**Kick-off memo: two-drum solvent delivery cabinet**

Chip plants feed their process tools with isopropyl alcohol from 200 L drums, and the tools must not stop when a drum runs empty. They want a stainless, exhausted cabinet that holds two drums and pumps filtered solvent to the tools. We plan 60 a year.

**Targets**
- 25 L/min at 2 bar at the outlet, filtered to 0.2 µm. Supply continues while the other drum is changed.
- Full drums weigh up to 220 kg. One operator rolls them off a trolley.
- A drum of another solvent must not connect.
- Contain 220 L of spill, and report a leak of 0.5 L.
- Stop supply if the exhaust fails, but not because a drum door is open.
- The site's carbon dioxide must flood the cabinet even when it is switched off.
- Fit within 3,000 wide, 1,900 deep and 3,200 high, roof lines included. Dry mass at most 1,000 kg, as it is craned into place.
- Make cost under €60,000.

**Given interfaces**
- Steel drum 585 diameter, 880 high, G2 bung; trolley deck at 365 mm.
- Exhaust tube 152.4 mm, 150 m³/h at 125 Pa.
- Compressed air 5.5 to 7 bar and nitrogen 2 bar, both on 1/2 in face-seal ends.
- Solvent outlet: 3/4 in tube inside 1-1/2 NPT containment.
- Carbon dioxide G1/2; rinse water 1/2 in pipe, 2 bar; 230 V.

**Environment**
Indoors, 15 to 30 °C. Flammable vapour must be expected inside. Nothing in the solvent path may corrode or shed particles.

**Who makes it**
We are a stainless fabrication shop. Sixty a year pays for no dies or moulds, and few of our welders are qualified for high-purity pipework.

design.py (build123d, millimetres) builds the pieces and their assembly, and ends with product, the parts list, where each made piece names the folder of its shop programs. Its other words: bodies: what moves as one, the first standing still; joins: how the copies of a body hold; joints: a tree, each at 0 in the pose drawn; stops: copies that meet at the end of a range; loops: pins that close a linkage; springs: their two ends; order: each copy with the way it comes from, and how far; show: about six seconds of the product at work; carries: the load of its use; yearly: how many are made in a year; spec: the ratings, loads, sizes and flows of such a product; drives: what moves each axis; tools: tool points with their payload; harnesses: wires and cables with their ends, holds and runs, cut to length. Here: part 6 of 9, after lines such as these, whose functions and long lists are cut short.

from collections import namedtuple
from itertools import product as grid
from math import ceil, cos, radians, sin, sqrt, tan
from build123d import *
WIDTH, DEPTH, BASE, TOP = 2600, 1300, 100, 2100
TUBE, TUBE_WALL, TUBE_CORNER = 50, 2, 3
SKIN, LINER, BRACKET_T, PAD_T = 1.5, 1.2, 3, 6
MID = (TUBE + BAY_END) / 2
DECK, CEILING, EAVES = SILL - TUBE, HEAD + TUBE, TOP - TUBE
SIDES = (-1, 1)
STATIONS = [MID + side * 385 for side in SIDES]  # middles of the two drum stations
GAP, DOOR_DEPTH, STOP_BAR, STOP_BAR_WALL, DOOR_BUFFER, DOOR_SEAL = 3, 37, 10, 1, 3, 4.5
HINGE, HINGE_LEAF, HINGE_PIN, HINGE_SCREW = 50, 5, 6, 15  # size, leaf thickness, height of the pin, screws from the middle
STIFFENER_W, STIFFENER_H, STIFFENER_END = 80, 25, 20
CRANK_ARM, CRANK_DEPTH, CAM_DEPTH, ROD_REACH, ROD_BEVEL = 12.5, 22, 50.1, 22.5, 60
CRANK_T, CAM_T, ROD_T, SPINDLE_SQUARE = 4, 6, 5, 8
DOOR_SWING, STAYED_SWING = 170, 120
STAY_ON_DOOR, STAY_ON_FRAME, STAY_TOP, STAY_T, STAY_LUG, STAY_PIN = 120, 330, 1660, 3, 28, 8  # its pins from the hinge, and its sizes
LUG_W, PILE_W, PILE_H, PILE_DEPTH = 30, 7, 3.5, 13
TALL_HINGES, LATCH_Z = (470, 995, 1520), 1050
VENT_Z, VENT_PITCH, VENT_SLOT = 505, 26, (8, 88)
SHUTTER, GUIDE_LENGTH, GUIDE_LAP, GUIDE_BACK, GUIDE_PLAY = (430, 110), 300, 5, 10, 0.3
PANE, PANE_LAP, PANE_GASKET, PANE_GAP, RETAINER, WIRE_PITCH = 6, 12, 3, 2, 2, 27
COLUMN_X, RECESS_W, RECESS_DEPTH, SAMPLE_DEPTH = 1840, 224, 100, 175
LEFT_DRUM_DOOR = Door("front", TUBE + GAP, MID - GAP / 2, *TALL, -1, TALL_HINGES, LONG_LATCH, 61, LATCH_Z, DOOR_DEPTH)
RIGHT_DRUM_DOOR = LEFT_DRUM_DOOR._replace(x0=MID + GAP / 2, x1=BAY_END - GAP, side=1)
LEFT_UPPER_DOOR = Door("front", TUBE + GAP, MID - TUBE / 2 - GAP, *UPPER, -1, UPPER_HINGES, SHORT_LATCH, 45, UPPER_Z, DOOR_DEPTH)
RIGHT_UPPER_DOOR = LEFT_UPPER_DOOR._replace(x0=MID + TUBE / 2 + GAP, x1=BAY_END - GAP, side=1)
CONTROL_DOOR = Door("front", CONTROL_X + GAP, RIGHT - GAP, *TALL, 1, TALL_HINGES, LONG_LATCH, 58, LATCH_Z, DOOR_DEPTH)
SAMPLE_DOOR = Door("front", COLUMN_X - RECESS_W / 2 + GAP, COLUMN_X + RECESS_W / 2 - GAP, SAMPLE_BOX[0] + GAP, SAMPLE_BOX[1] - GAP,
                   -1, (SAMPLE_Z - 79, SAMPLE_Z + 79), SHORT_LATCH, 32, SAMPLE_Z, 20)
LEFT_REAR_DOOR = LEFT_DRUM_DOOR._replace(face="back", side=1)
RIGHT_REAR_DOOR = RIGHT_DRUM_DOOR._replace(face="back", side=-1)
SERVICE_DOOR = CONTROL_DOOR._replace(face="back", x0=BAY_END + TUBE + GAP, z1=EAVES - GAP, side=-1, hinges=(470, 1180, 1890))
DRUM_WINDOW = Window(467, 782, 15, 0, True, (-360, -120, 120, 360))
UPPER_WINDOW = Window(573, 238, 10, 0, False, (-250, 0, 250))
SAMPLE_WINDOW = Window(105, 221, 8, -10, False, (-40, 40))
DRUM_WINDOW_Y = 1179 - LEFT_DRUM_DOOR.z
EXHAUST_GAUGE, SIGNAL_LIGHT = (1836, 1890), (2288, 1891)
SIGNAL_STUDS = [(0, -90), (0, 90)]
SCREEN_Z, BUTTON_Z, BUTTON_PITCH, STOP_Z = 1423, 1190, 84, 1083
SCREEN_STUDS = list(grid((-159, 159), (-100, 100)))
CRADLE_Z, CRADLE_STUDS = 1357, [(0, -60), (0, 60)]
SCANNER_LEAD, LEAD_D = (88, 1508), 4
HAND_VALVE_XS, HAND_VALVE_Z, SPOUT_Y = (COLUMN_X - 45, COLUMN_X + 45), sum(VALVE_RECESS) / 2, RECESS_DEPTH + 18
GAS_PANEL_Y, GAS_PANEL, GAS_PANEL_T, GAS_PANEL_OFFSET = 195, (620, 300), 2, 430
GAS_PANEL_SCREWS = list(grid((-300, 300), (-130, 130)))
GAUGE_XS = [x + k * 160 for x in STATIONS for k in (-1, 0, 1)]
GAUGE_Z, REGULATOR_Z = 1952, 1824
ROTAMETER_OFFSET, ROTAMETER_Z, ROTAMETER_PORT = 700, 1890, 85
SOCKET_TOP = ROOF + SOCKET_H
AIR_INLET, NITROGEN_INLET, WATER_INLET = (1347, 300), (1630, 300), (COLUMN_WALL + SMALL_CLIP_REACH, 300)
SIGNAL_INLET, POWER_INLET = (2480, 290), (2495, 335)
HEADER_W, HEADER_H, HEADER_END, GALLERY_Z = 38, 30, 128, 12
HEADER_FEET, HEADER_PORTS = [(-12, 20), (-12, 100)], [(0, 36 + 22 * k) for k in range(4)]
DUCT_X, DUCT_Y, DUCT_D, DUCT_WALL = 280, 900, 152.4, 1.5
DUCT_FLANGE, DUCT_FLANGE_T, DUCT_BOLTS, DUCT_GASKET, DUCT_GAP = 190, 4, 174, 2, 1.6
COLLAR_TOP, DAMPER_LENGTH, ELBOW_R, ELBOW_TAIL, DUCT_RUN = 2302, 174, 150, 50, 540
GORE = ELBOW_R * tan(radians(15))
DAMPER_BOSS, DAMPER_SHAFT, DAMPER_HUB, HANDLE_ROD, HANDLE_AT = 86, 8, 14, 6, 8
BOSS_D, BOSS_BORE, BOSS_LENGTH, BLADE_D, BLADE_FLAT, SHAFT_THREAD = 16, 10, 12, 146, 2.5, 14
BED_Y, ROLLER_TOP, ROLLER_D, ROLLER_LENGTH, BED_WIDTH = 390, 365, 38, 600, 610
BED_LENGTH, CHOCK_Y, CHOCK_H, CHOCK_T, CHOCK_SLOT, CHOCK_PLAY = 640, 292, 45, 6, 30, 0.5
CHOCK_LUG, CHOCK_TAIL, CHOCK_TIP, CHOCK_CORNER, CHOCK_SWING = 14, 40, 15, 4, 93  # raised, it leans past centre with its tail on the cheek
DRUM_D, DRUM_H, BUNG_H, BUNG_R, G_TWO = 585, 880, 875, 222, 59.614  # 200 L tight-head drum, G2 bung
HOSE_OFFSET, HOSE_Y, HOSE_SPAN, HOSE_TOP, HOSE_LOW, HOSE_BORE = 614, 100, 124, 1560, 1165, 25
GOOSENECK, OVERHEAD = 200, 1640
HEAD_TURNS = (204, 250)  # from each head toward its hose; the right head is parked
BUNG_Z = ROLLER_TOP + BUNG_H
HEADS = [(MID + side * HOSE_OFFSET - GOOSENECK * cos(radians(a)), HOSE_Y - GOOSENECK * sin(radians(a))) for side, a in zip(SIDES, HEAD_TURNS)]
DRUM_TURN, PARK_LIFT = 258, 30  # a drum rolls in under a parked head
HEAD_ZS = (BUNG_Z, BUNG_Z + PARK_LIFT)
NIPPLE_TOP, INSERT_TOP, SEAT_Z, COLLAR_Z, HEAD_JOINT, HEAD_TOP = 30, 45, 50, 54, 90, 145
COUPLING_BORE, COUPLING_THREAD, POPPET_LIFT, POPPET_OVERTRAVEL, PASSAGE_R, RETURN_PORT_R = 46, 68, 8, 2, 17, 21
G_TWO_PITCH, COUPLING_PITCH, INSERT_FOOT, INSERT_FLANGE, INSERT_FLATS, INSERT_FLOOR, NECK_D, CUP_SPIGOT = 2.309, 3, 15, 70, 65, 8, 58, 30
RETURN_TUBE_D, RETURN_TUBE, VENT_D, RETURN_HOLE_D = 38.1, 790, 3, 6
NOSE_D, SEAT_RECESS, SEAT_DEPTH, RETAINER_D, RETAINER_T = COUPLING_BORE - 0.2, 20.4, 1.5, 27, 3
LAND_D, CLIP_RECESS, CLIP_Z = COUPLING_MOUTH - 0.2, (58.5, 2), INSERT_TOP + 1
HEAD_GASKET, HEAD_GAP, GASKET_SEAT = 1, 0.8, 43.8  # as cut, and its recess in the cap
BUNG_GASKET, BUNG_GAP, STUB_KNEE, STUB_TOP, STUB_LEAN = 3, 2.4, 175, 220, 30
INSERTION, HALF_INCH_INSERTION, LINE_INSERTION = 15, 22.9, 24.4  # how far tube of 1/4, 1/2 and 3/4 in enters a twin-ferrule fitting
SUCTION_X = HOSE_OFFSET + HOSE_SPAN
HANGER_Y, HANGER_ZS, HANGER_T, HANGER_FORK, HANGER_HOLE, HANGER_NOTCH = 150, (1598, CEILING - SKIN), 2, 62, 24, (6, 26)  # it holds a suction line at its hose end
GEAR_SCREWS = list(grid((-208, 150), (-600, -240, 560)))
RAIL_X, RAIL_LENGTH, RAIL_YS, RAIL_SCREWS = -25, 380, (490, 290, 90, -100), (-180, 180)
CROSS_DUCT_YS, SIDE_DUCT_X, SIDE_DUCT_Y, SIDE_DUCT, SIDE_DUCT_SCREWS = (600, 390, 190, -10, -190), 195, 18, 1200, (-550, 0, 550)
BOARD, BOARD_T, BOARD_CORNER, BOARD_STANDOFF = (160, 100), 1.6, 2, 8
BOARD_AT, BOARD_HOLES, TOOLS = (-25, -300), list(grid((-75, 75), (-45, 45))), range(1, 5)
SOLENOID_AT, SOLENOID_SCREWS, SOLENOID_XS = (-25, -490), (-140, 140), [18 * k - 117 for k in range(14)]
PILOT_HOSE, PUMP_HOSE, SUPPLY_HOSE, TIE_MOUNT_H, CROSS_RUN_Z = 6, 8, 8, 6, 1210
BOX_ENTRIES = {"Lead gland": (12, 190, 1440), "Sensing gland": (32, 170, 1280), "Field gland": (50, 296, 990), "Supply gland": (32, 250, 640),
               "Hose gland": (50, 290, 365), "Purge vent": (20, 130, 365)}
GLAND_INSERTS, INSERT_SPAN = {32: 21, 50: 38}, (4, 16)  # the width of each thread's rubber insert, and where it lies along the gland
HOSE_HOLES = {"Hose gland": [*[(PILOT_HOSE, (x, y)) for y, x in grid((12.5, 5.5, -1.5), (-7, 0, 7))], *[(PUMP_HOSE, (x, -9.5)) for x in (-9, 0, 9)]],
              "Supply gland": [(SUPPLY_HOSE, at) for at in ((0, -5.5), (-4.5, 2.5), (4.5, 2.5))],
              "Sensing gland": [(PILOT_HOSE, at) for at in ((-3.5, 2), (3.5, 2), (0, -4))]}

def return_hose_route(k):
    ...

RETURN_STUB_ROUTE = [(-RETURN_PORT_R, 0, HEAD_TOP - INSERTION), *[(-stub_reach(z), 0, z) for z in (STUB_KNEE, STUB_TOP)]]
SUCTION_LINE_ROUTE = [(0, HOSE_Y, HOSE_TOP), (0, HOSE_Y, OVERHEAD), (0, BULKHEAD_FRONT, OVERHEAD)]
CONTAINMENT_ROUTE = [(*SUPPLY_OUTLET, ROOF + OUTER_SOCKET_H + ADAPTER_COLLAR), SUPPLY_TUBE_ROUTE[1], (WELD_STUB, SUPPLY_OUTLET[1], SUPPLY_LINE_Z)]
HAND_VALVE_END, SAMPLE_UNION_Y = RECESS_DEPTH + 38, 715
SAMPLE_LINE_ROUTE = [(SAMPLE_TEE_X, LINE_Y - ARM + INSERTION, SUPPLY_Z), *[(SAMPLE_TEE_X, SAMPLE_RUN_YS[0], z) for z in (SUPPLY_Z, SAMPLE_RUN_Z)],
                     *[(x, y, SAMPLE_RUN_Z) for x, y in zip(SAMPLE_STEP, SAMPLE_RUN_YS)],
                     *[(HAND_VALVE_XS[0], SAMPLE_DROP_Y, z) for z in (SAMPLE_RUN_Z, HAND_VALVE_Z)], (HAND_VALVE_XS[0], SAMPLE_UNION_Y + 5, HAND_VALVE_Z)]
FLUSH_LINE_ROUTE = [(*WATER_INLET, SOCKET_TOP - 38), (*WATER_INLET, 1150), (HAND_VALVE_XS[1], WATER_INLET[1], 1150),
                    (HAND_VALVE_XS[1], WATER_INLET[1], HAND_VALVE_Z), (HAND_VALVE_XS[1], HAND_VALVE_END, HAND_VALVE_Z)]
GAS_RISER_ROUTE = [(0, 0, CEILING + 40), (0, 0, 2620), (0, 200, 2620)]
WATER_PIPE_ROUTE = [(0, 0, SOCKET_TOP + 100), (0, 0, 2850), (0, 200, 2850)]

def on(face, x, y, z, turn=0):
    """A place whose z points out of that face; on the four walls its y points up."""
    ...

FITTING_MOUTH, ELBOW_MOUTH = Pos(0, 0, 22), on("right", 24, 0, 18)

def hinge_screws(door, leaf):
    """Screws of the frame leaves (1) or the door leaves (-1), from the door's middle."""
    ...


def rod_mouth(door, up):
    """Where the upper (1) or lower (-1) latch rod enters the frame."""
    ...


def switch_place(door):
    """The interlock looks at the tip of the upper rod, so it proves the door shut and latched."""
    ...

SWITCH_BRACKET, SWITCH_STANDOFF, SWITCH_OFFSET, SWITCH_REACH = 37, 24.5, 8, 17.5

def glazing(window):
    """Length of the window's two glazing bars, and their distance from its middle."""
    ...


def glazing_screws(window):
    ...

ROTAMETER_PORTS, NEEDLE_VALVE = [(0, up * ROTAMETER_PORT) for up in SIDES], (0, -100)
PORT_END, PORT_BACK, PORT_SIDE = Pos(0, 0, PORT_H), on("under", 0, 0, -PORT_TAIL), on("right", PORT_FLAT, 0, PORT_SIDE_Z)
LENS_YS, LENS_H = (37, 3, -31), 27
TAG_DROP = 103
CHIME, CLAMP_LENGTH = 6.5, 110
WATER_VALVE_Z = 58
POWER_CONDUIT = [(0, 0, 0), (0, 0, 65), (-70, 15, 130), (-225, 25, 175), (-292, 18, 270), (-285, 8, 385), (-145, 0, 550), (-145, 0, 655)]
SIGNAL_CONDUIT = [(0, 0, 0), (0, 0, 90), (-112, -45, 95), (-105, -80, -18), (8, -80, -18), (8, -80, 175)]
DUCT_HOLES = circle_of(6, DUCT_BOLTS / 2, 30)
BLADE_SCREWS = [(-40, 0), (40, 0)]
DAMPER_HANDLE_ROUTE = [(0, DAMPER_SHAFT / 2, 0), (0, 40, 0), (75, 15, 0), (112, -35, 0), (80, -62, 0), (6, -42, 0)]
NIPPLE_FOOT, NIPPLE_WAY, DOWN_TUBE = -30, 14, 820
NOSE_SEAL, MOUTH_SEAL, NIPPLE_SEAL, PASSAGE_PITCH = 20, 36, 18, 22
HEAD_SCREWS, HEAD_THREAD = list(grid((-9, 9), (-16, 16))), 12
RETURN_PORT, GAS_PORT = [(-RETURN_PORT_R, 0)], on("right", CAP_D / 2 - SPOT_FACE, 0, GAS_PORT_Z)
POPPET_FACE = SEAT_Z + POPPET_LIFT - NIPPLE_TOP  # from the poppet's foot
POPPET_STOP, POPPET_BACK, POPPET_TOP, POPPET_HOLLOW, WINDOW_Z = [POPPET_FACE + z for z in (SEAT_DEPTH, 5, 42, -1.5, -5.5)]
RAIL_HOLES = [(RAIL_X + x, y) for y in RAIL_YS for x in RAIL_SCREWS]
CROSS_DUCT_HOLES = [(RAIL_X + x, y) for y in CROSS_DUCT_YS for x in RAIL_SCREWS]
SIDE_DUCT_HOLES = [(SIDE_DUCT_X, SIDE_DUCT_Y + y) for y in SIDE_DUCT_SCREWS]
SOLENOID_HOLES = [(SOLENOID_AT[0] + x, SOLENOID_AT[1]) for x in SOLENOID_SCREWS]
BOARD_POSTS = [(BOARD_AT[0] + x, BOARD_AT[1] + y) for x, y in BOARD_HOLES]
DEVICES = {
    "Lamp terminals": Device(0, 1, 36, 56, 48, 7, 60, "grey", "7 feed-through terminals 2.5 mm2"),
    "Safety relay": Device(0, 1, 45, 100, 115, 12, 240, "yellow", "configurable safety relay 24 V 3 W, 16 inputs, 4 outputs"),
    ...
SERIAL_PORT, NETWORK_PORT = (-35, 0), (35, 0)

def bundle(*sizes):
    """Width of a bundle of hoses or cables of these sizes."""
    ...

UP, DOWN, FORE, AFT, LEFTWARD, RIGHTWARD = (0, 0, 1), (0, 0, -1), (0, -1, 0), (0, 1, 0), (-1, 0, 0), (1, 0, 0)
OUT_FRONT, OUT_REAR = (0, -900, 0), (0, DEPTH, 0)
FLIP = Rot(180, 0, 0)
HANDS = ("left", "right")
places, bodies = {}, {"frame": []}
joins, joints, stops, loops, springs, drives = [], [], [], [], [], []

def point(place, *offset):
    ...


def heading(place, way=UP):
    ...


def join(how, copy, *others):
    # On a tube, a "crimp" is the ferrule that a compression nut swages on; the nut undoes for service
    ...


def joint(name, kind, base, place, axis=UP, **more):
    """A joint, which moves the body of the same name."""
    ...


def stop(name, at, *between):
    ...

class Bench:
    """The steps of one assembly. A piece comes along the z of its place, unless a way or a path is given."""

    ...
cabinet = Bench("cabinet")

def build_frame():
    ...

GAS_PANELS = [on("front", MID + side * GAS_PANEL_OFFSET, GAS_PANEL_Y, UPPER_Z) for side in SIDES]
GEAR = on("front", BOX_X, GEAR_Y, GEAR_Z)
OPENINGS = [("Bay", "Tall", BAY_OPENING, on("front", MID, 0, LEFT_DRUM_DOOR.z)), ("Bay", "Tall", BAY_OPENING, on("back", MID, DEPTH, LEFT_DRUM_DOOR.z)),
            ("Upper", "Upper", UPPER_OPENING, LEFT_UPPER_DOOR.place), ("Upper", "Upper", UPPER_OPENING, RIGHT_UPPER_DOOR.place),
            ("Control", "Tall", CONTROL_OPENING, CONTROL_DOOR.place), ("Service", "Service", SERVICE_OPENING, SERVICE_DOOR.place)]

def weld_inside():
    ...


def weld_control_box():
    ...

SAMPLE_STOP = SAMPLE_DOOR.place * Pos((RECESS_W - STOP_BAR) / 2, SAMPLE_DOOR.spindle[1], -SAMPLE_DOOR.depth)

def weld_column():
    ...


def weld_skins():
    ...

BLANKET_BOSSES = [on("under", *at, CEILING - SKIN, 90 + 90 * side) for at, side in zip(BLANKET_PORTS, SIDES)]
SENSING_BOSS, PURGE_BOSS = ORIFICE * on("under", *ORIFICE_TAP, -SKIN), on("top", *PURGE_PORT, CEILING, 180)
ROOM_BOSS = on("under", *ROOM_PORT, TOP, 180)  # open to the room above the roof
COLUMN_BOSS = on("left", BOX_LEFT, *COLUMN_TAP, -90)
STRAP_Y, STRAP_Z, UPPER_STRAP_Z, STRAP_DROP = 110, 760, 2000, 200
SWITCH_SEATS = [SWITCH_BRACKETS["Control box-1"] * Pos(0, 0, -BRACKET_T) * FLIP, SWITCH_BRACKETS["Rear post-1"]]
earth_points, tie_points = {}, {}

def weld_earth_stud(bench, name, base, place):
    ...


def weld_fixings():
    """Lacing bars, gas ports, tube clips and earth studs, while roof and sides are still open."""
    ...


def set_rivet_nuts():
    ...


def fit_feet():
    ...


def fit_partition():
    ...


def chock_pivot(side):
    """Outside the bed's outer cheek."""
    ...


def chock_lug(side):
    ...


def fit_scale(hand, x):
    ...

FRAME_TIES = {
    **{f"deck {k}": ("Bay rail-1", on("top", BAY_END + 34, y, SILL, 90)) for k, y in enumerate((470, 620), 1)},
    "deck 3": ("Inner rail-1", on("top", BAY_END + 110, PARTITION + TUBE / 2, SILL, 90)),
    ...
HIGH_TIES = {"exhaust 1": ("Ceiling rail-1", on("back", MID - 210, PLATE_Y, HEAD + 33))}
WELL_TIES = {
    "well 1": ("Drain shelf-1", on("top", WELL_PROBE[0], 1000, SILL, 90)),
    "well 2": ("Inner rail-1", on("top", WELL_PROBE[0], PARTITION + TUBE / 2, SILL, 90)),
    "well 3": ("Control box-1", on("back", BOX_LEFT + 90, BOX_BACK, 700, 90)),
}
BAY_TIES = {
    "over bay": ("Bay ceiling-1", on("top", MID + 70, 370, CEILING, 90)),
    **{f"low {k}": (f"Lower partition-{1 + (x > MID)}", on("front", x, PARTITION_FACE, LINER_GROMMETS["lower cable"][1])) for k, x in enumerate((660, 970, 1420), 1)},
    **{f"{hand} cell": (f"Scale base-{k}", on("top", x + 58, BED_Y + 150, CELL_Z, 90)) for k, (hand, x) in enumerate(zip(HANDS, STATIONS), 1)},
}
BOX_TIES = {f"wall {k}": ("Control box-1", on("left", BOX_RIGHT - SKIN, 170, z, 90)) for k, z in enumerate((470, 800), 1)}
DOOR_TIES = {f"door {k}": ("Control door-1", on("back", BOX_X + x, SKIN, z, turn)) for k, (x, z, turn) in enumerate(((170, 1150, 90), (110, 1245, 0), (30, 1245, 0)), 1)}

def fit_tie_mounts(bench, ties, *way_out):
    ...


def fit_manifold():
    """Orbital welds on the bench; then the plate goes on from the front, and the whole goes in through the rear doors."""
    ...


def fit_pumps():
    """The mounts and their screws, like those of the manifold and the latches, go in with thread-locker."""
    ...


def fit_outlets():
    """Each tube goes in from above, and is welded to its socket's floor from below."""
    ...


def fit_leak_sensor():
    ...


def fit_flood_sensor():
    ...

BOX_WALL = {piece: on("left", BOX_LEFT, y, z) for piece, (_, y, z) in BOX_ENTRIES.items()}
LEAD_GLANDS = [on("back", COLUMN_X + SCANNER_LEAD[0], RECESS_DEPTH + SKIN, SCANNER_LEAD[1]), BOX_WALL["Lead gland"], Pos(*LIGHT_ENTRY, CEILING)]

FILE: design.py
def fit_column():
    for x, name, handle in zip(HAND_VALVE_XS, ("sample valve", "flush valve"), ("Sample lever", "Flush knob")):
        place = on("front", x, RECESS_DEPTH, HAND_VALVE_Z)
        body, plug = cabinet.unit({"Hand valve body": None, "Hand valve plug": name}, place, path=[(0, 150, 0), (0, 0, 100), OUT_REAR])
        cabinet.fit("Panel nut M16", place, travel=120)
        strap = cabinet.fit("Tag strap", place, travel=120)
        join("tie", strap, body)
        join("glue", cabinet.fit("Tag", place * Pos(0, -TAG_DROP, RECESS_DEPTH + 3)), strap)
        join("press", cabinet.fit(handle, place, travel=100, body=name), plug)  # the square drives it, and its own set screw holds it on
        join("crimp", body, cabinet.fit("Spout", on("under", x, SPOUT_Y, HAND_VALVE_Z - 20), travel=130))
        joint(name, "hinge", "frame", place, range=[0, 90], holds_by=[plug, body])
    tube = cabinet.fit("Sample tube", on("back", HAND_VALVE_XS[0], HAND_VALVE_END, HAND_VALVE_Z), travel=DEPTH)
    coupling = cabinet.fit("Sample union", on("back", HAND_VALVE_XS[0], SAMPLE_UNION_Y, HAND_VALVE_Z), path=[(0, INSERTION + 1, 0), (40, 0, 0), OUT_REAR])
    join("crimp", tube, "Hand valve body-1", coupling)
    join("crimp", cabinet.fit("Sample line", Pos(SAMPLE_LINE_ROUTE[0]), path=[(0, 100, 0), (-200, 0, 0), OUT_REAR]), "Sample tee-1", coupling)
    join("crimp", cabinet.fit("Flush line", Pos(FLUSH_LINE_ROUTE[0]), path=[(0, 40, 0), (0, 0, -70), (70, 0, 0), (0, 250, 0), (0, 0, -520), OUT_REAR]), "Hand valve body-2", "Water valve body-1")

    place = on("front", COLUMN_X, RECESS_DEPTH, CRADLE_Z)
    cabinet.fit("Scanner cradle", place, travel=120)
    cabinet.fit_all("Nut M4", [place * Pos(*spot, -SKIN) * FLIP for spot in CRADLE_STUDS])
    cabinet.fit("Scanner", place, travel=100, body="scanner")
    joint("scanner", "slide", "frame", place * Pos(0, 0, 32), range=[0, 15], loose=True)
    for gland in LEAD_GLANDS:
        cabinet.fit("Lead gland", gland, path=[heading(gland, (0, 0, 60)), OUT_REAR])
        cabinet.fit("Panel nut M12", gland * Pos(0, 0, -SKIN) * FLIP, path=[heading(gland, (0, 0, -60)), OUT_FRONT])

    place = on("front", EXHAUST_GAUGE[0], 0, EXHAUST_GAUGE[1])
    cabinet.unit(dict.fromkeys(["Exhaust gauge", "Exhaust dial", "Exhaust gauge lens"]), place, travel=70)
    cabinet.fit("Exhaust gauge ring", place * Pos(0, 0, -SKIN) * FLIP, travel=70)

    place = on("front", SIGNAL_LIGHT[0], 0, SIGNAL_LIGHT[1])
    lenses = [cabinet.copy(f"{colour} lens", place * Pos(0, y, 0)) for colour, y in zip(("Red", "Amber", "Green"), LENS_YS)]
    cabinet.step([cabinet.copy("Signal base", place), cabinet.copy("Signal body", place), *lenses], FORE, 30, {})
    cabinet.fit_all("Nut M4", [place * Pos(*spot, -SKIN) * FLIP for spot in SIGNAL_STUDS])


REGULATORS = ("left blanket", "left pump air", "purge", "pilot air", "right pump air", "right blanket")
# The outlets of each header from the front: what each feeds, and the way its elbow points
HEADER_OUTLETS = {AIR_INLET: {"right pump air": 180, "pilot air": 180, "left pump air": 180, "air switch": 0},
                  NITROGEN_INLET: {"right blanket": 180, "purge": 165, "left blanket": 160}}
gas_ports, panels_done = {}, []


def fit_port(name, piece, place, *way_out):
    """A push-in fitting, whose mouth is kept for its hose."""
    fitting = cabinet.fit(piece, place, path=[heading(place, (0, 0, 30)), *way_out])
    gas_ports[name] = (fitting, place * (ELBOW_MOUTH if "elbow" in piece else FITTING_MOUTH))


def fit_port_bosses():
    for hand, side, boss in zip(HANDS, SIDES, BLANKET_BOSSES):
        fit_port(f"{hand} blanket port", "Push-in fitting 8", boss * PORT_BACK, (0, 0, 30), OUT_FRONT)
        fit_port(f"{hand} blanket drop", "Push-in fitting 8", boss * PORT_END, (0, 0, -50), OUT_FRONT)
        cabinet.fit("Breather valve", boss * PORT_SIDE, path=[(-30 * side, 0, 0), (0, 0, -100), OUT_FRONT])
    fit_port("duct switch port", "Push-in fitting 6", SENSING_BOSS * PORT_SIDE, (0, 0, -400), OUT_REAR)
    fit_port("duct gauge port", "Push-in fitting 6", SENSING_BOSS * PORT_END, (0, 0, -400), OUT_REAR)
    fit_port("purge port", "Purge restrictor", PURGE_BOSS * PORT_SIDE, OUT_REAR)
    cabinet.fit("Port plug", PURGE_BOSS * PORT_END, path=[(0, 0, 30), OUT_REAR])
    fit_port("room switch port", "Push-in fitting 6", ROOM_BOSS * PORT_END, (0, 0, -50), OUT_REAR)
    fit_port("room gauge port", "Push-in fitting 6", ROOM_BOSS * PORT_SIDE, (0, 0, -100), OUT_REAR)
    cabinet.fit("Room vent", ROOM_BOSS * PORT_BACK)


def gas_inlet(at):
    return Pos(*at, 0) * on("back", *GAS_RISER_ROUTE[-1]) * Pos(0, 0, 40)


def fit_gas_headers():
    for at in (AIR_INLET, NITROGEN_INLET):
        header = Pos(*at, CEILING)
        cabinet.fit("Gas header", header, path=[(0, 0, 50), (-120, 0, 0), OUT_FRONT])
        cabinet.fit_all("Cap screw M6x12", [header * Pos(*spot, -SKIN) * FLIP for spot in HEADER_FEET], path=[(0, 0, -160), OUT_FRONT])
        ports = [header * Pos(*spot, HEADER_H) for spot in HEADER_PORTS]
        for (name, turn), port in zip(HEADER_OUTLETS[at].items(), ports):
            elbow = "Restrictor elbow" if "blanket" in name else f"Push-in elbow {SUPPLY_HOSE if name in REGULATORS else PILOT_HOSE}"
            fit_port(f"{name} feed", elbow, port * Rot(0, 0, turn), (-120, 0, 0), OUT_FRONT)
        for port in ports[len(HEADER_OUTLETS[at]):]:
            cabinet.fit("Port plug", port, path=[(0, 0, 30), (-120, 0, 0), OUT_FRONT])
        cabinet.fit("Gallery plug", header * on("back", 0, HEADER_END, GALLERY_Z), path=[(0, 12, 0), (0, 0, 80), (-120, 0, 0), OUT_FRONT])
        glands = cabinet.fit("Header gland", header * Pos(0, 0, HEADER_H)), cabinet.fit("Roof gland", Pos(*at, SOCKET_TOP))
        bench = Bench(f"gas riser {len(places['Gas header'])}")
        riser = bench.fit("Gas riser", Pos(*at, 0) * Pos(GAS_RISER_ROUTE[0]))
        bench.weld("Face seal end", gas_inlet(at), [riser])
        bench.fit("Face seal cap", gas_inlet(at))
        cabinet.take(bench, UP, 420)
        join("crimp", riser, *glands)


def fit_gas_panels():
    """The hoses are laid in the empty gas box, and are long enough to be plugged into a panel while it stands in its doorway."""
    for k, (hand, side, panel) in enumerate(zip(HANDS, SIDES, GAS_PANELS)):
        bench = Bench(f"{hand} gas panel")
        bench.fit("Gas panel", panel * Pos(0, 0, -GAS_PANEL_T) * Rot(0, 180, 0) if k else panel)
        for name, x in list(zip(REGULATORS, GAUGE_XS))[3 * k:3 * k + 3]:
            place = on("front", x, GAS_PANEL_Y, GAUGE_Z)
            bench.unit(dict.fromkeys(["Gas gauge", "Gas dial"]), place, travel=60)
            bench.fit("Gas gauge ring", place * Pos(0, 0, -GAS_PANEL_T) * FLIP, travel=60)
            place = on("front", x, GAS_PANEL_Y, REGULATOR_Z)
            pair = bench.unit({"Regulator body": None, "Regulator knob": name}, place, AFT, 70)
            bench.fit("Regulator nut", place, travel=70)
            joint(name, "hinge", "frame", place * Pos(0, 0, 28), holds_by=pair)  # it stops after some six turns, and is pushed in to lock
        place = on("front", MID + side * ROTAMETER_OFFSET, GAS_PANEL_Y, ROTAMETER_Z)
        bench.unit(dict.fromkeys(["Rotameter", "Rotameter knob"]), place)
        panels_done.append(bench.fit_all("Panel nut M12", [place * Pos(*spot, -GAS_PANEL_T) * FLIP for spot in ROTAMETER_PORTS])[-1])
        cabinet.take(bench, FORE, 300)
        cabinet.fit_all("Button screw M5x10", [panel * Pos(spot) for spot in GAS_PANEL_SCREWS])


def fit_control_gear():
    for piece, (d, *_) in list(BOX_ENTRIES.items())[1:]:
        place = BOX_WALL[piece]
        sides = [(place, [(-60, 0, 0), (0, 0, 800 - place.position.Z), OUT_REAR]), (place * Pos(0, 0, -SKIN) * FLIP, [(60, 0, 0), OUT_FRONT])]
        for part, (seat, path) in zip((piece, f"Panel nut M{d}"), sides):
            cabinet.fit(part, seat, path=path)
    bench = Bench("gear plate")
    gear_plate = bench.fit("Gear plate", GEAR)
    join("press", gear_plate, *bench.fit_all("Board standoff", [GEAR * Pos(*spot, -2) for spot in BOARD_POSTS], AFT))
    rails = bench.fit_all("Din rail", [GEAR * Pos(RAIL_X, y) for y in RAIL_YS])
    bench.fit_all("Cross duct", [GEAR * Pos(RAIL_X, y) for y in CROSS_DUCT_YS])
    bench.fit("Side duct", GEAR * Pos(SIDE_DUCT_X, SIDE_DUCT_Y) * Rot(0, 0, 90))
    bench.fit("Solenoid bank", GEAR * Pos(SOLENOID_AT))
    seats = ((1, RAIL_HOLES), (1.5, CROSS_DUCT_HOLES + SIDE_DUCT_HOLES), (3, SOLENOID_HOLES))
    bench.fit_all("Button screw M4x8", [GEAR * Pos(*spot, z) for z, spots in seats for spot in spots], travel=80)
    bench.fit("Interface board", GEAR * Pos(*BOARD_AT, BOARD_STANDOFF))
    bench.fit_all("Cap screw M3x6", [GEAR * Pos(*spot, BOARD_STANDOFF + BOARD_T) for spot in BOARD_POSTS])
    free = [RAIL_X + RAIL_SCREWS[0] + 10.5] * len(rails)
    for name, unit in DEVICES.items():
        for _ in range(unit.copies):
            join("snap", bench.fit(name, GEAR * Pos(free[unit.rail] + unit.w / 2, RAIL_YS[unit.rail]), travel=130), rails[unit.rail])
            free[unit.rail] += unit.w + 1
    cabinet.take(bench, path=[(0, -232, 0), (13, 0, 0), (0, -38, 0), (-13, 0, 0), (0, -150, 0)])  # round the door's interlock
    cabinet.fit_all("Cap screw M6x12", [GEAR * Pos(spot) for spot in GEAR_SCREWS])
    fit_port("column tap", "Push-in fitting 6", COLUMN_BOSS * PORT_BACK, OUT_FRONT)
    fit_tie_mounts(cabinet, BOX_TIES, OUT_FRONT)


def bolt_duct(face):
    """Six bolts through the flange whose face this is, its gasket and the next flange."""
    cabinet.fit_all("Cap screw M6x16", [face * Pos(*spot, DUCT_GAP + DUCT_FLANGE_T) for spot in DUCT_HOLES], travel=20)
    cabinet.fit_all("Nut M6", [face * Pos(*spot, -DUCT_FLANGE_T) * FLIP for spot in DUCT_HOLES], travel=20)


def fit_exhaust():
    def flanged(bench, face, far_face, first, last):
        cabinet.fit("Duct gasket", face * Pos(0, 0, (DUCT_GASKET + DUCT_GAP) / 2))
        bench.weld("Duct flange", face * Pos(0, 0, DUCT_GAP) * FLIP, [first])
        bench.weld("Duct flange", far_face, [last])

    collar = Pos(DUCT_X, DUCT_Y, COLLAR_TOP)
    damper_top = collar * Pos(0, 0, DUCT_GAP + DAMPER_LENGTH)
    bench, z = Bench("damper"), COLLAR_TOP + DUCT_GAP + DAMPER_LENGTH / 2
    body = bench.fit("Damper body", Pos(DUCT_X, DUCT_Y, z))
    flanged(bench, collar, damper_top, body, body)
    bosses = [on(face, DUCT_X + side * (DAMPER_BOSS - BOSS_LENGTH), DUCT_Y, z) for face, side in zip(HANDS, SIDES)]
    for place, boss in [(place, bench.weld("Damper boss", place, [body])) for place in bosses]:
        join("press", bench.fit("Damper bush", place), boss)
    key, axis = Bench("damper key", "damper"), on("front", DUCT_X, DUCT_Y, z)
    hub = key.weld("Damper hub", on("right", DUCT_X + DAMPER_BOSS, DUCT_Y, z), [key.fit("Damper shaft", axis)])
    key.weld("Damper handle", axis * Pos(DAMPER_BOSS + HANDLE_AT, 0) * Pos(DAMPER_HANDLE_ROUTE[0]), [hub], UP, 20)
    bench.take(key, RIGHTWARD, 220)
    washer = bench.fit("Wave washer", on("left", DUCT_X - DAMPER_BOSS, DUCT_Y, z))
    bench.fit("Lock nut M8", on("left", DUCT_X - DAMPER_BOSS - 0.5, DUCT_Y, z), body="damper")
    bench.fit("Damper blade", axis * Pos(0, 0, 2.5), UP, 180, "damper")
    bench.fit_all("Button screw M4x8", [axis * Pos(*spot, 2.5 + SKIN) for spot in BLADE_SCREWS], travel=15, body="damper")
    joint("damper", "hinge", "frame", axis, RIGHTWARD, holds_by=[washer, "Lock nut M8-1"])
    cabinet.take(bench)
    bolt_duct(collar)

    bench, bend = Bench("elbow"), Rot(-30, 0, 0)
    place = damper_top * Pos(0, 0, DUCT_GAP)
    first = last = bench.fit("End gore", place)
    place *= Pos(0, 0, ELBOW_TAIL + GORE) * bend
    for _ in range(2):
        last = bench.weld("Middle gore", place, [last])
        place *= Pos(0, 0, 2 * GORE) * bend
    mouth = place * Pos(0, 0, ELBOW_TAIL + GORE)
    flanged(bench, damper_top, mouth, first, bench.weld("End gore", mouth * Rot(0, 180, 0), [last], AFT))
    cabinet.take(bench)
    bolt_duct(damper_top)

    bench = Bench("duct run")
    run = bench.fit("Duct run", mouth * Pos(0, 0, DUCT_GAP))
    flanged(bench, mouth, mouth * Pos(0, 0, DUCT_GAP + DUCT_RUN), run, run)
    cabinet.take(bench, AFT)
    bolt_duct(mouth)


def fit_roof_lines():
    # The site's hangers carry the far ends of duct, pipes and conduits. A "threaded" hose is bent into place by hand
    place = Pos(*WATER_INLET, SOCKET_TOP)
    body, handle = cabinet.unit({"Water valve body": None, "Water valve handle": "water valve"}, place, travel=70)
    joint("water valve", "hinge", "frame", place * Pos(0, -20, WATER_VALVE_Z), AFT, range=[0, 90], holds_by=[handle, body])
    join("glue", cabinet.fit("Water pipe", Pos(*WATER_INLET, 0) * Pos(WATER_PIPE_ROUTE[0])), body)
    join("crimp", cabinet.fit("Containment hose", Pos(CONTAINMENT_ROUTE[0]), in_place="threaded"), "Hose adapter-1")
    for kind, at, route in (("Power", POWER_INLET, POWER_CONDUIT), ("Signal", SIGNAL_INLET, SIGNAL_CONDUIT)):
        gland, start = cabinet.fit(f"{kind} gland", Pos(*at, SOCKET_TOP)), Pos(*at, SOCKET_TOP + 27)
        join("crimp", cabinet.fit(f"{kind} conduit", start, in_place="threaded"), gland, cabinet.fit(f"{kind} union", start * Pos(route[-1])))


DRUM = on("top", *HEADS[0], ROLLER_TOP, DRUM_TURN) * Pos(-BUNG_R, 0, 0)


def load_drum():
    bung = on("top", *HEADS[0], BUNG_Z, HEAD_TURNS[0])
    insert = Bench("drum insert")
    nipple = insert.weld("Drum nipple", bung, [insert.fit("Drum insert", bung)], DOWN)
    insert.weld("Down tube", bung * Pos(0, 0, NIPPLE_FOOT - DOWN_TUBE), [nipple], DOWN)
    insert.weld("Return tube", bung * Pos(0, 0, -INSERT_FOOT - RETURN_TUBE), ["Drum insert-1"], DOWN, DRUM_H)
    insert.fit("Bung gasket", bung * Pos(0, 0, -(BUNG_GASKET + BUNG_GAP) / 2), DOWN, DRUM_H)
    bench = Bench("drum")
    bench.fit("Drum", DRUM)
    bench.take(insert, UP, DRUM_H)
    cabinet.take(bench, FORE, 800)
    chime = Pos(DRUM.position) * Rot(0, 0, 35) * Pos((DRUM_D - CHIME) / 2 - 2, 0, DRUM_H)
    for base, place in (("Drum-1", chime), ("Earth monitor-1", places["Earth monitor"][0] * Pos(0, 20, 60))):
        join("clamp", cabinet.fit("Earthing clamp", place, path=[heading(place, (0, 0, 30)), OUT_FRONT]), base)


def fit_chocks():
    for hand, side, face, (near, far) in zip(HANDS, SIDES, ("front", "back"), ((1, 2), (4, 3))):
        name, place = f"{hand} chock", on(face, *chock_pivot(side))
        chock = cabinet.fit("Drum chock", place, body=name, path=[(0, 0, CHOCK_H), OUT_FRONT])
        cabinet.fit("Chock pin", chock_lug(side), path=[(0, -30, 0), OUT_FRONT])
        joint(name, "hinge", "frame", place, range=[0, CHOCK_SWING])
        stop(name, 0, chock, f"Bed cheek-{far}")
        stop(name, CHOCK_SWING, chock, f"Bed cheek-{near}")

def fit_head(k):
    hand, side, parked = HANDS[k], SIDES[k], k == 1
    bung, bench, keyed = on("top", *HEADS[k], HEAD_ZS[k], HEAD_TURNS[k]), Bench(f"{hand} head"), Bench(f"{hand} head nose")
    nose = keyed.fit("Head nose", bung)
    keyed.fit("Key ring", bung, DOWN, 50)
    join("snap", keyed.fit("Snap ring", bung * Pos(0, 0, CLIP_Z), DOWN, 50), nose)
    bench.take(keyed)
    poppet_bench, foot = Bench(f"{hand} poppet", f"{hand} poppet"), bung * Pos(0, 0, NIPPLE_TOP - parked * POPPET_LIFT)
    poppet = poppet_bench.fit("Poppet", foot)
    poppet_bench.fit("Poppet seal", foot * Pos(0, 0, POPPET_FACE + 0.6), DOWN, 40)
    bench.take(poppet_bench)
    spring = bench.fit("Parked poppet spring" if parked else "Poppet spring", foot * Pos(0, 0, POPPET_BACK), travel=60)
    join("press", bench.fit("Spring retainer", bung * Pos(0, 0, HEAD_JOINT - RETAINER_T)), nose)
    nut = bench.fit("Coupling nut", bung, travel=80, body=f"{hand} coupling nut")
    bench.fit("Head gasket", bung * Pos(0, 0, HEAD_JOINT + HEAD_GAP / 2))
    top = Bench(f"{hand} head cap")
    cap = top.fit("Head cap", bung)
    stub = top.weld("Return stub", bung * Pos(RETURN_STUB_ROUTE[0]), [cap])
    gooseneck = top.weld("Gooseneck", bung * Pos(0, 0, HEAD_TOP), [cap])
    bench.take(top)
    bench.fit_all("Cap screw M4x60", [bung * Pos(*spot, HEAD_TOP - 4) for spot in HEAD_SCREWS], travel=70)
    bench.fit("Gas connector", bung * GAS_PORT)
    knee, tip = map(Vector, RETURN_STUB_ROUTE[1:])
    check_valve = bench.fit("Return check valve", bung * Plane(tip, z_dir=tip - knee).location)
    join("crimp", check_valve, stub)
    bench.fit("Mouth seal", bung * Pos(0, 0, MOUTH_SEAL), DOWN)
    bench.fit("Nose seal", bung * Pos(0, 0, NOSE_SEAL), DOWN)
    bench.fit("Nipple seal", bung * Pos(0, 0, NIPPLE_SEAL), DOWN)
    cabinet.take(bench, path=[(0, 0, 40), (-150 * side, 0, 0), (0, 0, -40 - parked * PARK_LIFT), OUT_FRONT])
    joint(f"{hand} coupling nut", "screw", "frame", bung * Pos(0, 0, INSERT_TOP - 6), pitch=COUPLING_PITCH, range=[0, 1800], comes_out=True)
    stop(f"{hand} coupling nut", 0, nut, nose)
    joint(poppet_bench.body, "slide", "frame", bung * Pos(0, 0, INSERT_TOP), range=[0, POPPET_LIFT if parked else POPPET_OVERTRAVEL])
    stop(poppet_bench.body, 0, poppet, nose if parked else "Drum nipple-1")
    springs.append({"copy": spring, "from": [poppet_bench.body, point(foot, 0, 0, POPPET_BACK)], "to": ["frame", point(bung, 0, 0, HEAD_JOINT - RETAINER_T)]})
    join("snap", cabinet.fit("Hanger grommet", on("front", MID + side * SUCTION_X, HANGER_Y - HANGER_T, OVERHEAD), path=[OUT_FRONT]), f"Suction hanger-{k + 1}")
    line = cabinet.fit("Suction line", Pos(MID + side * SUCTION_X, 0, 0) * Pos(SUCTION_LINE_ROUTE[0]), path=[OUT_FRONT])
    join("crimp", f"Suction bulkhead-{k + 1}", line)
    hanging = Pos(MID + side * (HOSE_OFFSET + HOSE_SPAN / 2), HOSE_Y, HOSE_TOP)
    join("crimp", cabinet.fit("Parked suction hose" if parked else "Suction hose", hanging, path=[(0, 0, -30), OUT_FRONT]), gooseneck, line)
    join("crimp", cabinet.fit(f"{hand.title()} return hose", Pos(return_hose_route(k)[0]), in_place="threaded"), check_valve, f"Return bulkhead-{k + 1}")


def glaze(bench, kind, window, place, door_copy):
    give = (PANE_GASKET - PANE_GAP) / 2
    gasket = bench.fit(f"{kind} pane gasket", place * Pos(0, 0, give - SKIN), AFT, 50)
    join("glue", gasket, door_copy)
    depth = SKIN + PANE_GAP
    glass = bench.fit(f"{kind} pane", place * Pos(0, 0, -depth), AFT, 50)
    join("glue", gasket, glass)
    join("glue", bench.fit(f"{kind} pane gasket", place * Pos(0, 0, give - depth - PANE), AFT, 50), glass)
    depth += PANE + PANE_GAP
    bench.fit(f"{kind} pane retainer", place * Pos(0, 0, -depth), AFT, 50)
    bench.fit_all("Button screw M4x8", [place * Pos(*spot, -depth - RETAINER) * FLIP for spot in glazing_screws(window)])


def fit_latch(bench, door, kind):
    name, inward = bench.name.replace("door", "latch"), heading(door.place, DOWN)
    spindle = door.place * Pos(door.spindle)
    case, lever = bench.unit({f"{kind} latch case": None, f"{kind} latch lever": name}, spindle, travel=70)
    bench.fit("Panel nut M20", spindle * Pos(0, 0, -SKIN) * FLIP, travel=70)
    joint(name, "hinge", bench.name, spindle, DOWN, range=[0, 90], holds_by=[lever, case])
    if kind == "Rod":
        bench.fit("Latch crank", spindle * Pos(0, 0, -CRANK_DEPTH), inward, body=name)
        bench.fit("Button screw M5x10", spindle * Pos(0, 0, -CRANK_DEPTH - CRANK_T) * FLIP, body=name)
        for up, end in zip(SIDES, ("lower", "upper")):
            body, pin = f"{name} {end} rod", spindle * Pos(up * CRANK_ARM, up * CRANK_ARM, -CRANK_DEPTH - CRANK_T)
            bench.fit(f"{end.title()} latch rod", pin * Rot(0, 0, 90 - 90 * up), (0, 0, up), 850, body)
            bench.fit("Rod pin", pin * FLIP, body=name)
            joint(body, "hinge", name, pin * Pos(0, 0, -ROD_T / 2))
            loops.append({"between": [body, bench.name], "type": "slot", "at": point(rod_mouth(door, up), 0, -up * GAP, 0), "axis": AFT, "along": UP})
    else:
        bench.fit("Sample cam" if door is SAMPLE_DOOR else f"{kind} cam", spindle * Pos(0, 0, -CAM_DEPTH) * Rot(0, 0, 90 + 90 * door.side), inward, body=name)
        bench.fit("Button screw M5x10", spindle * Pos(0, 0, -CAM_DEPTH - CAM_T) * FLIP, body=name)
    return name


def fit_shutter(bench, door, leaf):
    name, place = bench.name.replace("drum door", "shutter"), door.place * Pos(0, VENT_Z - door.z)
    shutter = bench.fit("Vent shutter", place * Pos(0, 0, -SKIN), AFT, 50, name)
    bench.weld_all("Shutter guide", [place * Rot(0, 0, turn) * Pos(0, SHUTTER[1] / 2, -SKIN) for turn in (0, 180)], leaf, AFT, 50)
    screw = bench.fit("Button screw M4x8", place)
    nut = bench.fit("Lock nut M4", place * Pos(0, 0, -SKIN - LINER) * FLIP, travel=50)
    joint(name, "slide", bench.name, place * Pos(0, 0, -SKIN), RIGHTWARD, range=[0, VENT_PITCH / 2], holds_by=[nut, shutter])
    for at in (0, VENT_PITCH / 2):
        stop(name, at, shutter, screw)


def stay_pin(door, from_hinge, depth):
    """On the stay's upper face."""
    return Pos(door.x + door.pin - door.side * from_hinge, depth + STAY_LUG, STAY_TOP)


def fit_stay(bench, door):
    name, on_door, on_frame = bench.name.replace("drum door", "stay"), stay_pin(door, STAY_ON_DOOR, door.depth), stay_pin(door, STAY_ON_FRAME, TUBE)
    place = Plane(on_door.position, on_frame.position - on_door.position, UP).location
    stay = bench.fit("Door stay", place, AFT, 30, name)
    bench.fit("Stay pin", on_door * Pos(0, 0, -STAY_T - 0.1))
    joint(name, "hinge", bench.name, on_door * Pos(0, 0, -STAY_T / 2))
    loops.append({"between": [name, "frame"], "type": "slot", "at": point(on_frame, 0, 0, -STAY_T / 2), "axis": UP, "along": heading(place, RIGHTWARD)})
    return stay


def hang_door(name, piece, door, latch):
    bench, place = Bench(name, name), door.place
    inward, over = heading(place, DOWN), Rot(0, 0, 90 + 90 * door.side)
    leaf = bench.fit(piece, place * over if piece == "Upper door" else place)
    hinges = [place * Pos(door.pin, z - door.z) * over for z in door.hinges]
    kind = piece.split()[-2].title()
    strip = place * Pos(door.pin - door.side * HINGE_SCREW, door.hinges[0] - door.z, -SKIN)
    bench.weld("Tall hinge strip" if door.hinges == TALL_HINGES else f"{kind} hinge strip", strip, [leaf], inward)
    window = {"Drum": DRUM_WINDOW, "Upper": UPPER_WINDOW, "Sample": SAMPLE_WINDOW}.get(kind)
    stud = place * Pos(door.pin - door.side * 45, (UPPER_STRAP_Z if kind == "Upper" else STRAP_Z) - STRAP_DROP - door.z) * FLIP
    if kind not in ("Drum", "Sample"):
        weld_earth_stud(bench, name, leaf, stud * Pos(0, 0, SKIN))
    if door.face == "back":
        bench.weld(f"{kind} stiffener", place * Pos(0, 0, -SKIN - STIFFENER_H) * FLIP, [leaf])
    if window:
        middle = place * Pos(window.x, DRUM_WINDOW_Y if kind == "Drum" else 0)
        bars = [middle * Rot(0, 0, 90 * window.upright) * Pos(0, side * glazing(window)[1], -SKIN) for side in SIDES]
        bench.weld_all(f"{kind} glazing bar", bars, leaf, inward, 50)
        if kind == "Drum":
            back = Pos(0, 0, LINER - door.depth) if door.side < 0 else Pos(0, 0, -door.depth) * Rot(0, 180, 0)
            door_lug = bench.weld("Door lug", stay_pin(door, STAY_ON_DOOR, door.depth) * Pos(0, 0, -STAY_T - 0.1), [leaf], inward)
            liner = bench.weld("Door liner", place * back, [leaf, door_lug], inward)
            weld_earth_stud(bench, name, liner, stud * Pos(0, 0, door.depth))
            fit_shutter(bench, door, leaf)
            stay = fit_stay(bench, door)
        glaze(bench, kind, window, middle, leaf)
    if kind == "Control":
        fit_controls(bench)
    if door in (LEFT_DRUM_DOOR, LEFT_REAR_DOOR):
        edge = place * Pos(-door.side * (door.w + PILE_H) / 2, 0, -PILE_DEPTH)
        join("glue", bench.fit("Meeting seal", edge, RIGHTWARD), leaf)
    latch_joint = fit_latch(bench, door, latch)
    for hinge in hinges:
        bench.unit({"Hinge frame leaf": "frame", "Hinge door leaf": None}, hinge)
    bench.fit_all("Sunk screw M5x12", [place * Pos(*spot, HINGE_LEAF) for spot in hinge_screws(door, -1)])
    path = [heading(place, (0, 0, 100))]
    if latch == "Rod":  # hung with its rods drawn back
        cabinet.take(bench, path=path)
    else:  # hooked in by its cam, then swung onto the hinge side
        cabinet.take(bench, path=path, turn={"at": point(place, door.side * (7 - door.w / 2), 0, 0), "axis": (0, 0, -door.side), "angle": 12})
    cabinet.fit_all("Sunk screw M5x12" if door is SAMPLE_DOOR else "Sunk screw M5x16", [place * Pos(*spot, HINGE_LEAF) for spot in hinge_screws(door, 1)])
    joint(name, "hinge", "frame", hinges[0] * Pos(0, 0, HINGE_PIN), FORE, range=[0, STAYED_SWING if kind == "Drum" else DOOR_SWING], after={latch_joint: 90})
    if kind == "Drum":  # the left stay is pinned to the frame through the right doorway, which is still empty
        reach = {"path": [(0, 0, -60), (door.w, 0, 0), OUT_FRONT]} if door.side < 0 else {}
        stop(name, STAYED_SWING, stay, cabinet.fit("Stay pin", stay_pin(door, STAY_ON_FRAME, TUBE) * Pos(0, 0, 0.1) * FLIP, **reach))


def fit_controls(bench):
    def spot(k, z):
        return on("front", CONTROL_DOOR.x + k * BUTTON_PITCH, 0, z)

    bench.unit(dict.fromkeys(["Screen case", "Screen border", "Screen glass"]), spot(0, SCREEN_Z), travel=60)
    bench.fit_all("Nut M4", [spot(0, SCREEN_Z) * Pos(*stud, -SKIN) * FLIP for stud in SCREEN_STUDS], travel=60)
    fit_tie_mounts(bench, DOOR_TIES)
    bench.fit("Buzzer", spot(0, BUTTON_Z), travel=60)
    bench.fit("Stop guard", spot(0, STOP_Z))
    for kind, cap, place in (("Reset", "Reset cap", spot(-1, BUTTON_Z)), ("Mute", "Mute cap", spot(1, BUTTON_Z)), ("Stop", "Stop mushroom", spot(0, STOP_Z) * Pos(0, 0, 2))):
        name = f"{kind.lower()} button"
        pair = bench.unit({f"{kind} button": None, cap: name}, place, travel=90)
        joint(name, "slide", bench.name, place, DOWN, range=[0, 4], holds_by=pair)  # the stop latches; the other two spring back
        for at in (0, 4):
            stop(name, at, *pair)
    bench.fit_all("Panel nut M22", [place * Pos(0, 0, -SKIN) * FLIP for place in (*[spot(k, BUTTON_Z) for k in (-1, 0, 1)], spot(0, STOP_Z))], travel=60)


def fit_doors():
    for opening, _, _, place in OPENINGS:
        seal = cabinet.fit(f"{opening} seal", place * Pos(0, 0, STOP_BAR - TUBE), travel=60)
        join("glue", seal, f"{opening} stop bar-{2 * len(places[f'{opening} seal'])}")
    join("glue", cabinet.fit("Door buffer", SAMPLE_STOP), "Sample keeper-1")
    for door in (LEFT_DRUM_DOOR, RIGHT_DRUM_DOOR, LEFT_REAR_DOOR, RIGHT_REAR_DOOR):
        inward = Vector(heading(door.place, DOWN))
        cabinet.fit("Door switch", switch_place(door), path=[inward * 30, (0, 0, -60), inward * -200])
    for place in SWITCH_SEATS:
        cabinet.fit("Door switch", place * Pos(SWITCH_OFFSET, 0), path=[heading(place, (0, 0, 30)), (80, 0, 0), heading(place, (0, 0, -200))])
    for kind in ("Cross", "Side"):
        for k, cover in enumerate(cabinet.fit_all(f"{kind} duct cover", places[f"{kind} duct"], travel=150), 1):
            join("snap", cover, f"{kind} duct-{k}")
    hang_door("left drum door", "Left drum door", LEFT_DRUM_DOOR, "Rod")
    hang_door("right drum door", "Right drum door", RIGHT_DRUM_DOOR, "Rod")
    hang_door("left upper door", "Upper door", LEFT_UPPER_DOOR, "Short")
    hang_door("right upper door", "Upper door", RIGHT_UPPER_DOOR, "Short")
    hang_door("sample door", "Sample door", SAMPLE_DOOR, "Short")
    hang_door("control door", "Control door", CONTROL_DOOR, "Long")
    hang_door("left rear door", "Left rear door", LEFT_REAR_DOOR, "Rod")
    hang_door("right rear door", "Right rear door", RIGHT_REAR_DOOR, "Rod")
    hang_door("service door", "Service door", SERVICE_DOOR, "Long")


build_frame()
weld_inside()
weld_control_box()
weld_column()
weld_fixings()
set_rivet_nuts()
weld_skins()
fit_feet()
fit_partition()
fit_port_bosses()
fit_tie_mounts(cabinet, BAY_TIES, (0, 0, 200), OUT_FRONT)
for station in zip(HANDS, STATIONS):
    fit_scale(*station)
fit_flood_sensor()
fit_tie_mounts(cabinet, FRAME_TIES, (60, 0, 0), OUT_REAR)
fit_tie_mounts(cabinet, HIGH_TIES, (0, 100, -150), OUT_REAR)
fit_tie_mounts(cabinet, WELL_TIES, (0, 0, 200), OUT_REAR)
fit_column()
fit_manifold()
fit_pumps()
fit_leak_sensor()
fit_outlets()
fit_gas_headers()
fit_control_gear()
fit_gas_panels()
fit_exhaust()
fit_roof_lines()
load_drum()
fit_chocks()
fit_head(0)
fit_head(1)
fit_doors()


def copies(piece, shape):
    return [place * shape for place in places[piece]]


# ---------------------------------------------------------------- Harnesses

EARTH_WIRE = "4 mm2 flex green-yellow"
WIRE_SIZES = {"0.5": 1.7, "0.75": 2.3, "1.5": 3, "4": 4.2}  # mm2, and across the insulation
# The nitrogen hoses hang slack through these points, so that each head reaches its drum and its cup
BLANKET_SAGS = [[(190, 400, 1330), (260, 180, 1330)], [(1440, 420, 1320), (1420, 200, 1320)]]
SERVICE_LOOP = 200  # spare length in each hose to a gas panel, which draws forward by as much


def sweep_length(spots, leave, arrive):
    """Length of an easy curve through these points."""
    ways = [leave, *[(b - a).normalized() for a, b in zip(spots, spots[2:])], arrive]
    length = 0
    for a, b, out, into in zip(spots, spots[1:], ways, ways[1:]):
        turn = radians(out.get_angle(b - a) + into.get_angle(b - a))
        handle = (b - a).length / (3 * cos(turn / 4) ** 2)
        length += Edge.make_bezier(a, a + out * handle, b - into * handle, b).length
    return length


class Harness:
    """Lines from end to end through a tree of named holds. Bundles and free lengths follow from the lines."""

    PLUGS = {"fitting": 0, "lead": 0, "open": 0, "strip": 0, "ferrule": 5, "ring M6": 11, "M12 4": 40, "RJ45": 22, "D-sub 15": 34, "pluggable 5.08 2": 10, "pluggable 5.08 8": 10, "board": 9}

    def __init__(self, name, after=None):
        self.name, self.after = name, after
        self.ends, self.holds, self.spots, self.runs, self.lines, self.cables, self.wires = {}, {}, {}, {}, [], [], []

    def end(self, name, copy, place, by="fitting", **more):
        """The line leaves along the z of its place."""
        self.ends[name] = ({"board": copy} if by == "board" else
                           {**({"on": copy} if copy else {}), "by": by, "at": point(place), "along" if by == "strip" else "out": heading(place)}) | more
        self.spots[name] = (Vector(point(place, 0, 0, self.PLUGS[by])), Vector(heading(place)))
        return name

    def hold(self, name, place, by=None):
        """A gland, or without one a loose breakout, along the z of its place."""
        self.holds[name] = {**({"by": by} if by else {}), "at": point(place), "along": heading(place)}
        self.spots[name] = (place.position, Vector(heading(place)))
        return name

    def route(self, *way):
        """Between two names may stand points that the lines are led through, a number for slack, and the words of that run."""
        names = [k for k, step in enumerate(way) if isinstance(step, str)]
        for a, b in zip(names, names[1:]):
            if (way[b], way[a]) not in self.runs:
                self.runs.setdefault((way[a], way[b]), way[a + 1:b])

    def cable(self, kind, d, *way, cores=(), **more):
        """With its two ends only, it follows the runs that are there."""
        if way[2:] or not self.runs:
            self.route(*way)
        self.lines.append((d, way[0], way[-1]))
        self.cables.append({"kind": kind, "d": d, "from": way[0], "to": way[-1], **more})
        if cores:
            self.cables[-1]["cores"] = [[net, str(first), str(second), colour, amps] for net, first, second, colour, amps in cores]

    def hose(self, d, *way):
        self.cable(f"white PA hose {d}x{d - 2}", d, *way)

    def wire(self, net, kind, first, second, *amps):
        self.lines.append((WIRE_SIZES[kind.split()[0]], first.partition(".")[0], second.partition(".")[0]))
        self.wires.append([net, first, second, kind, *amps])

    def from_(self, name):
        """The runs that leave a name: where each leads, and what stands between."""
        return {b if a == name else a: between if a == name else between[::-1] for (a, b), between in self.runs.items() if name in (a, b)}

    def path(self, start, goal, last=None):
        if start == goal:
            return [goal]
        return next(([start, *rest] for name in self.from_(start) if name != last and (rest := self.path(name, goal, start))), None)

    def run(self, a, b, between, count):
        leads = [list(step) for step in between if isinstance(step, (list, tuple))]
        words = {word: value for step in between if isinstance(step, dict) for word, value in step.items()}
        spots = [self.spots[a][0], *map(Vector, leads), self.spots[b][0]]
        leave, back = [self.spots[name][1] * (-1 if "along" in (self.holds | self.ends)[name] and self.spots[name][1].dot(toward - spot) < 0 else 1)
                       for name, spot, toward in ((a, *spots[:2]), (b, spots[-1], spots[-2]))]
        length = ceil(1.01 * sweep_length(spots, leave, -back) - 0.3) + sum(step for step in between if isinstance(step, int))
        if count > 3 and length > 150 and not words:
            words = {"cover": "ties"}
        return {"via": [a, length, *leads, b], **words} if words else [a, length, *leads, b]

    def listed(self):
        for name in [name for name, hold in self.holds.items() if len(hold) == 2]:
            if len(sides := self.from_(name)) == 2:  # a breakout with no branch is only a point on the way
                (a, before), (b, beyond) = sides.items()
                self.runs = {pair: between for pair, between in self.runs.items() if name not in pair}
                self.route(a, *before[::-1], self.holds.pop(name)["at"], *beyond, b)
        paths = [(d, self.path(first, second)) for d, first, second in self.lines]
        for name in dict.fromkeys(name for pair in self.runs for name in pair if name not in self.spots):
            mount, seat = tie_points[name]
            self.hold(name, seat * Pos(0, 0, bundle(*[d for d, path in paths if name in path]) / 2 + 0.3) * Rot(0, 90, 0))
            self.holds[name]["tie"] = mount
        runs = [self.run(a, b, between, sum(a in path and b in path for _, path in paths)) for (a, b), between in self.runs.items()]
        entry = {"name": self.name, "after": self.after, "ends": self.ends, "holds": self.holds, "runs": runs, "cables": self.cables, "wires": self.wires}
        return {word: value for word, value in entry.items() if value}


def spot_on(copy, local=Location()):
    """A copy, and a place on it."""
    piece, _, k = copy.rpartition("-")
    return copy, places[piece][int(k) - 1] * local


def ties(row, first, last):
    return [f"{row} {k}" for k in (range(first, last + 1) if first <= last else range(first, last - 1, -1))]


def gland_hold(harness, copy):
    return harness.hold(copy.lower(), spot_on(copy, Pos(0, 0, 7 if copy.startswith("Lead") else 10))[1], copy)


def hose_holds(harness, name, *numbers):
    """One in each hole of a gland's insert, or in those that are numbered."""
    return [harness.hold(f"{name.lower()} hole {k}", BOX_WALL[name] * Pos(*at, sum(INSERT_SPAN) / 2), f"{name}-1")
            for k, (_, at) in enumerate(HOSE_HOLES[name], 1) if k in numbers or not numbers]


def scanner_harness():
    harness, cradle = Harness("Scanner lead", "@gear plate"), places["Scanner cradle"][0]
    loop = [point(cradle, *spot) for spot in ((18, 135, 12), (45, 105, 12), (62, 62, 30), (80, 115, 45))]
    cores = (("scanner +5V", "red", 1), ("scanner 0V", "black", 1), ("scanner TX", "white", 0.01), ("scanner RX", "green", 0.01))
    harness.cable("4x0.14 cable", LEAD_D, harness.end("cradle", *spot_on("Scanner cradle-1", on("back", 0, 105, 14)), "lead"), *loop,
                  gland_hold(harness, "Lead gland-1"), gland_hold(harness, "Lead gland-2"), 140,
                  harness.end("controller", *spot_on("Controller-1", Pos(*SERIAL_PORT, DEVICES["Controller"].depth)), "RJ45", row=RIGHTWARD, fitted_in_place=True),
                  cores=[[net, str(pin), str(pin), colour, amps] for pin, (net, colour, amps) in enumerate(cores, 1)])
    return harness
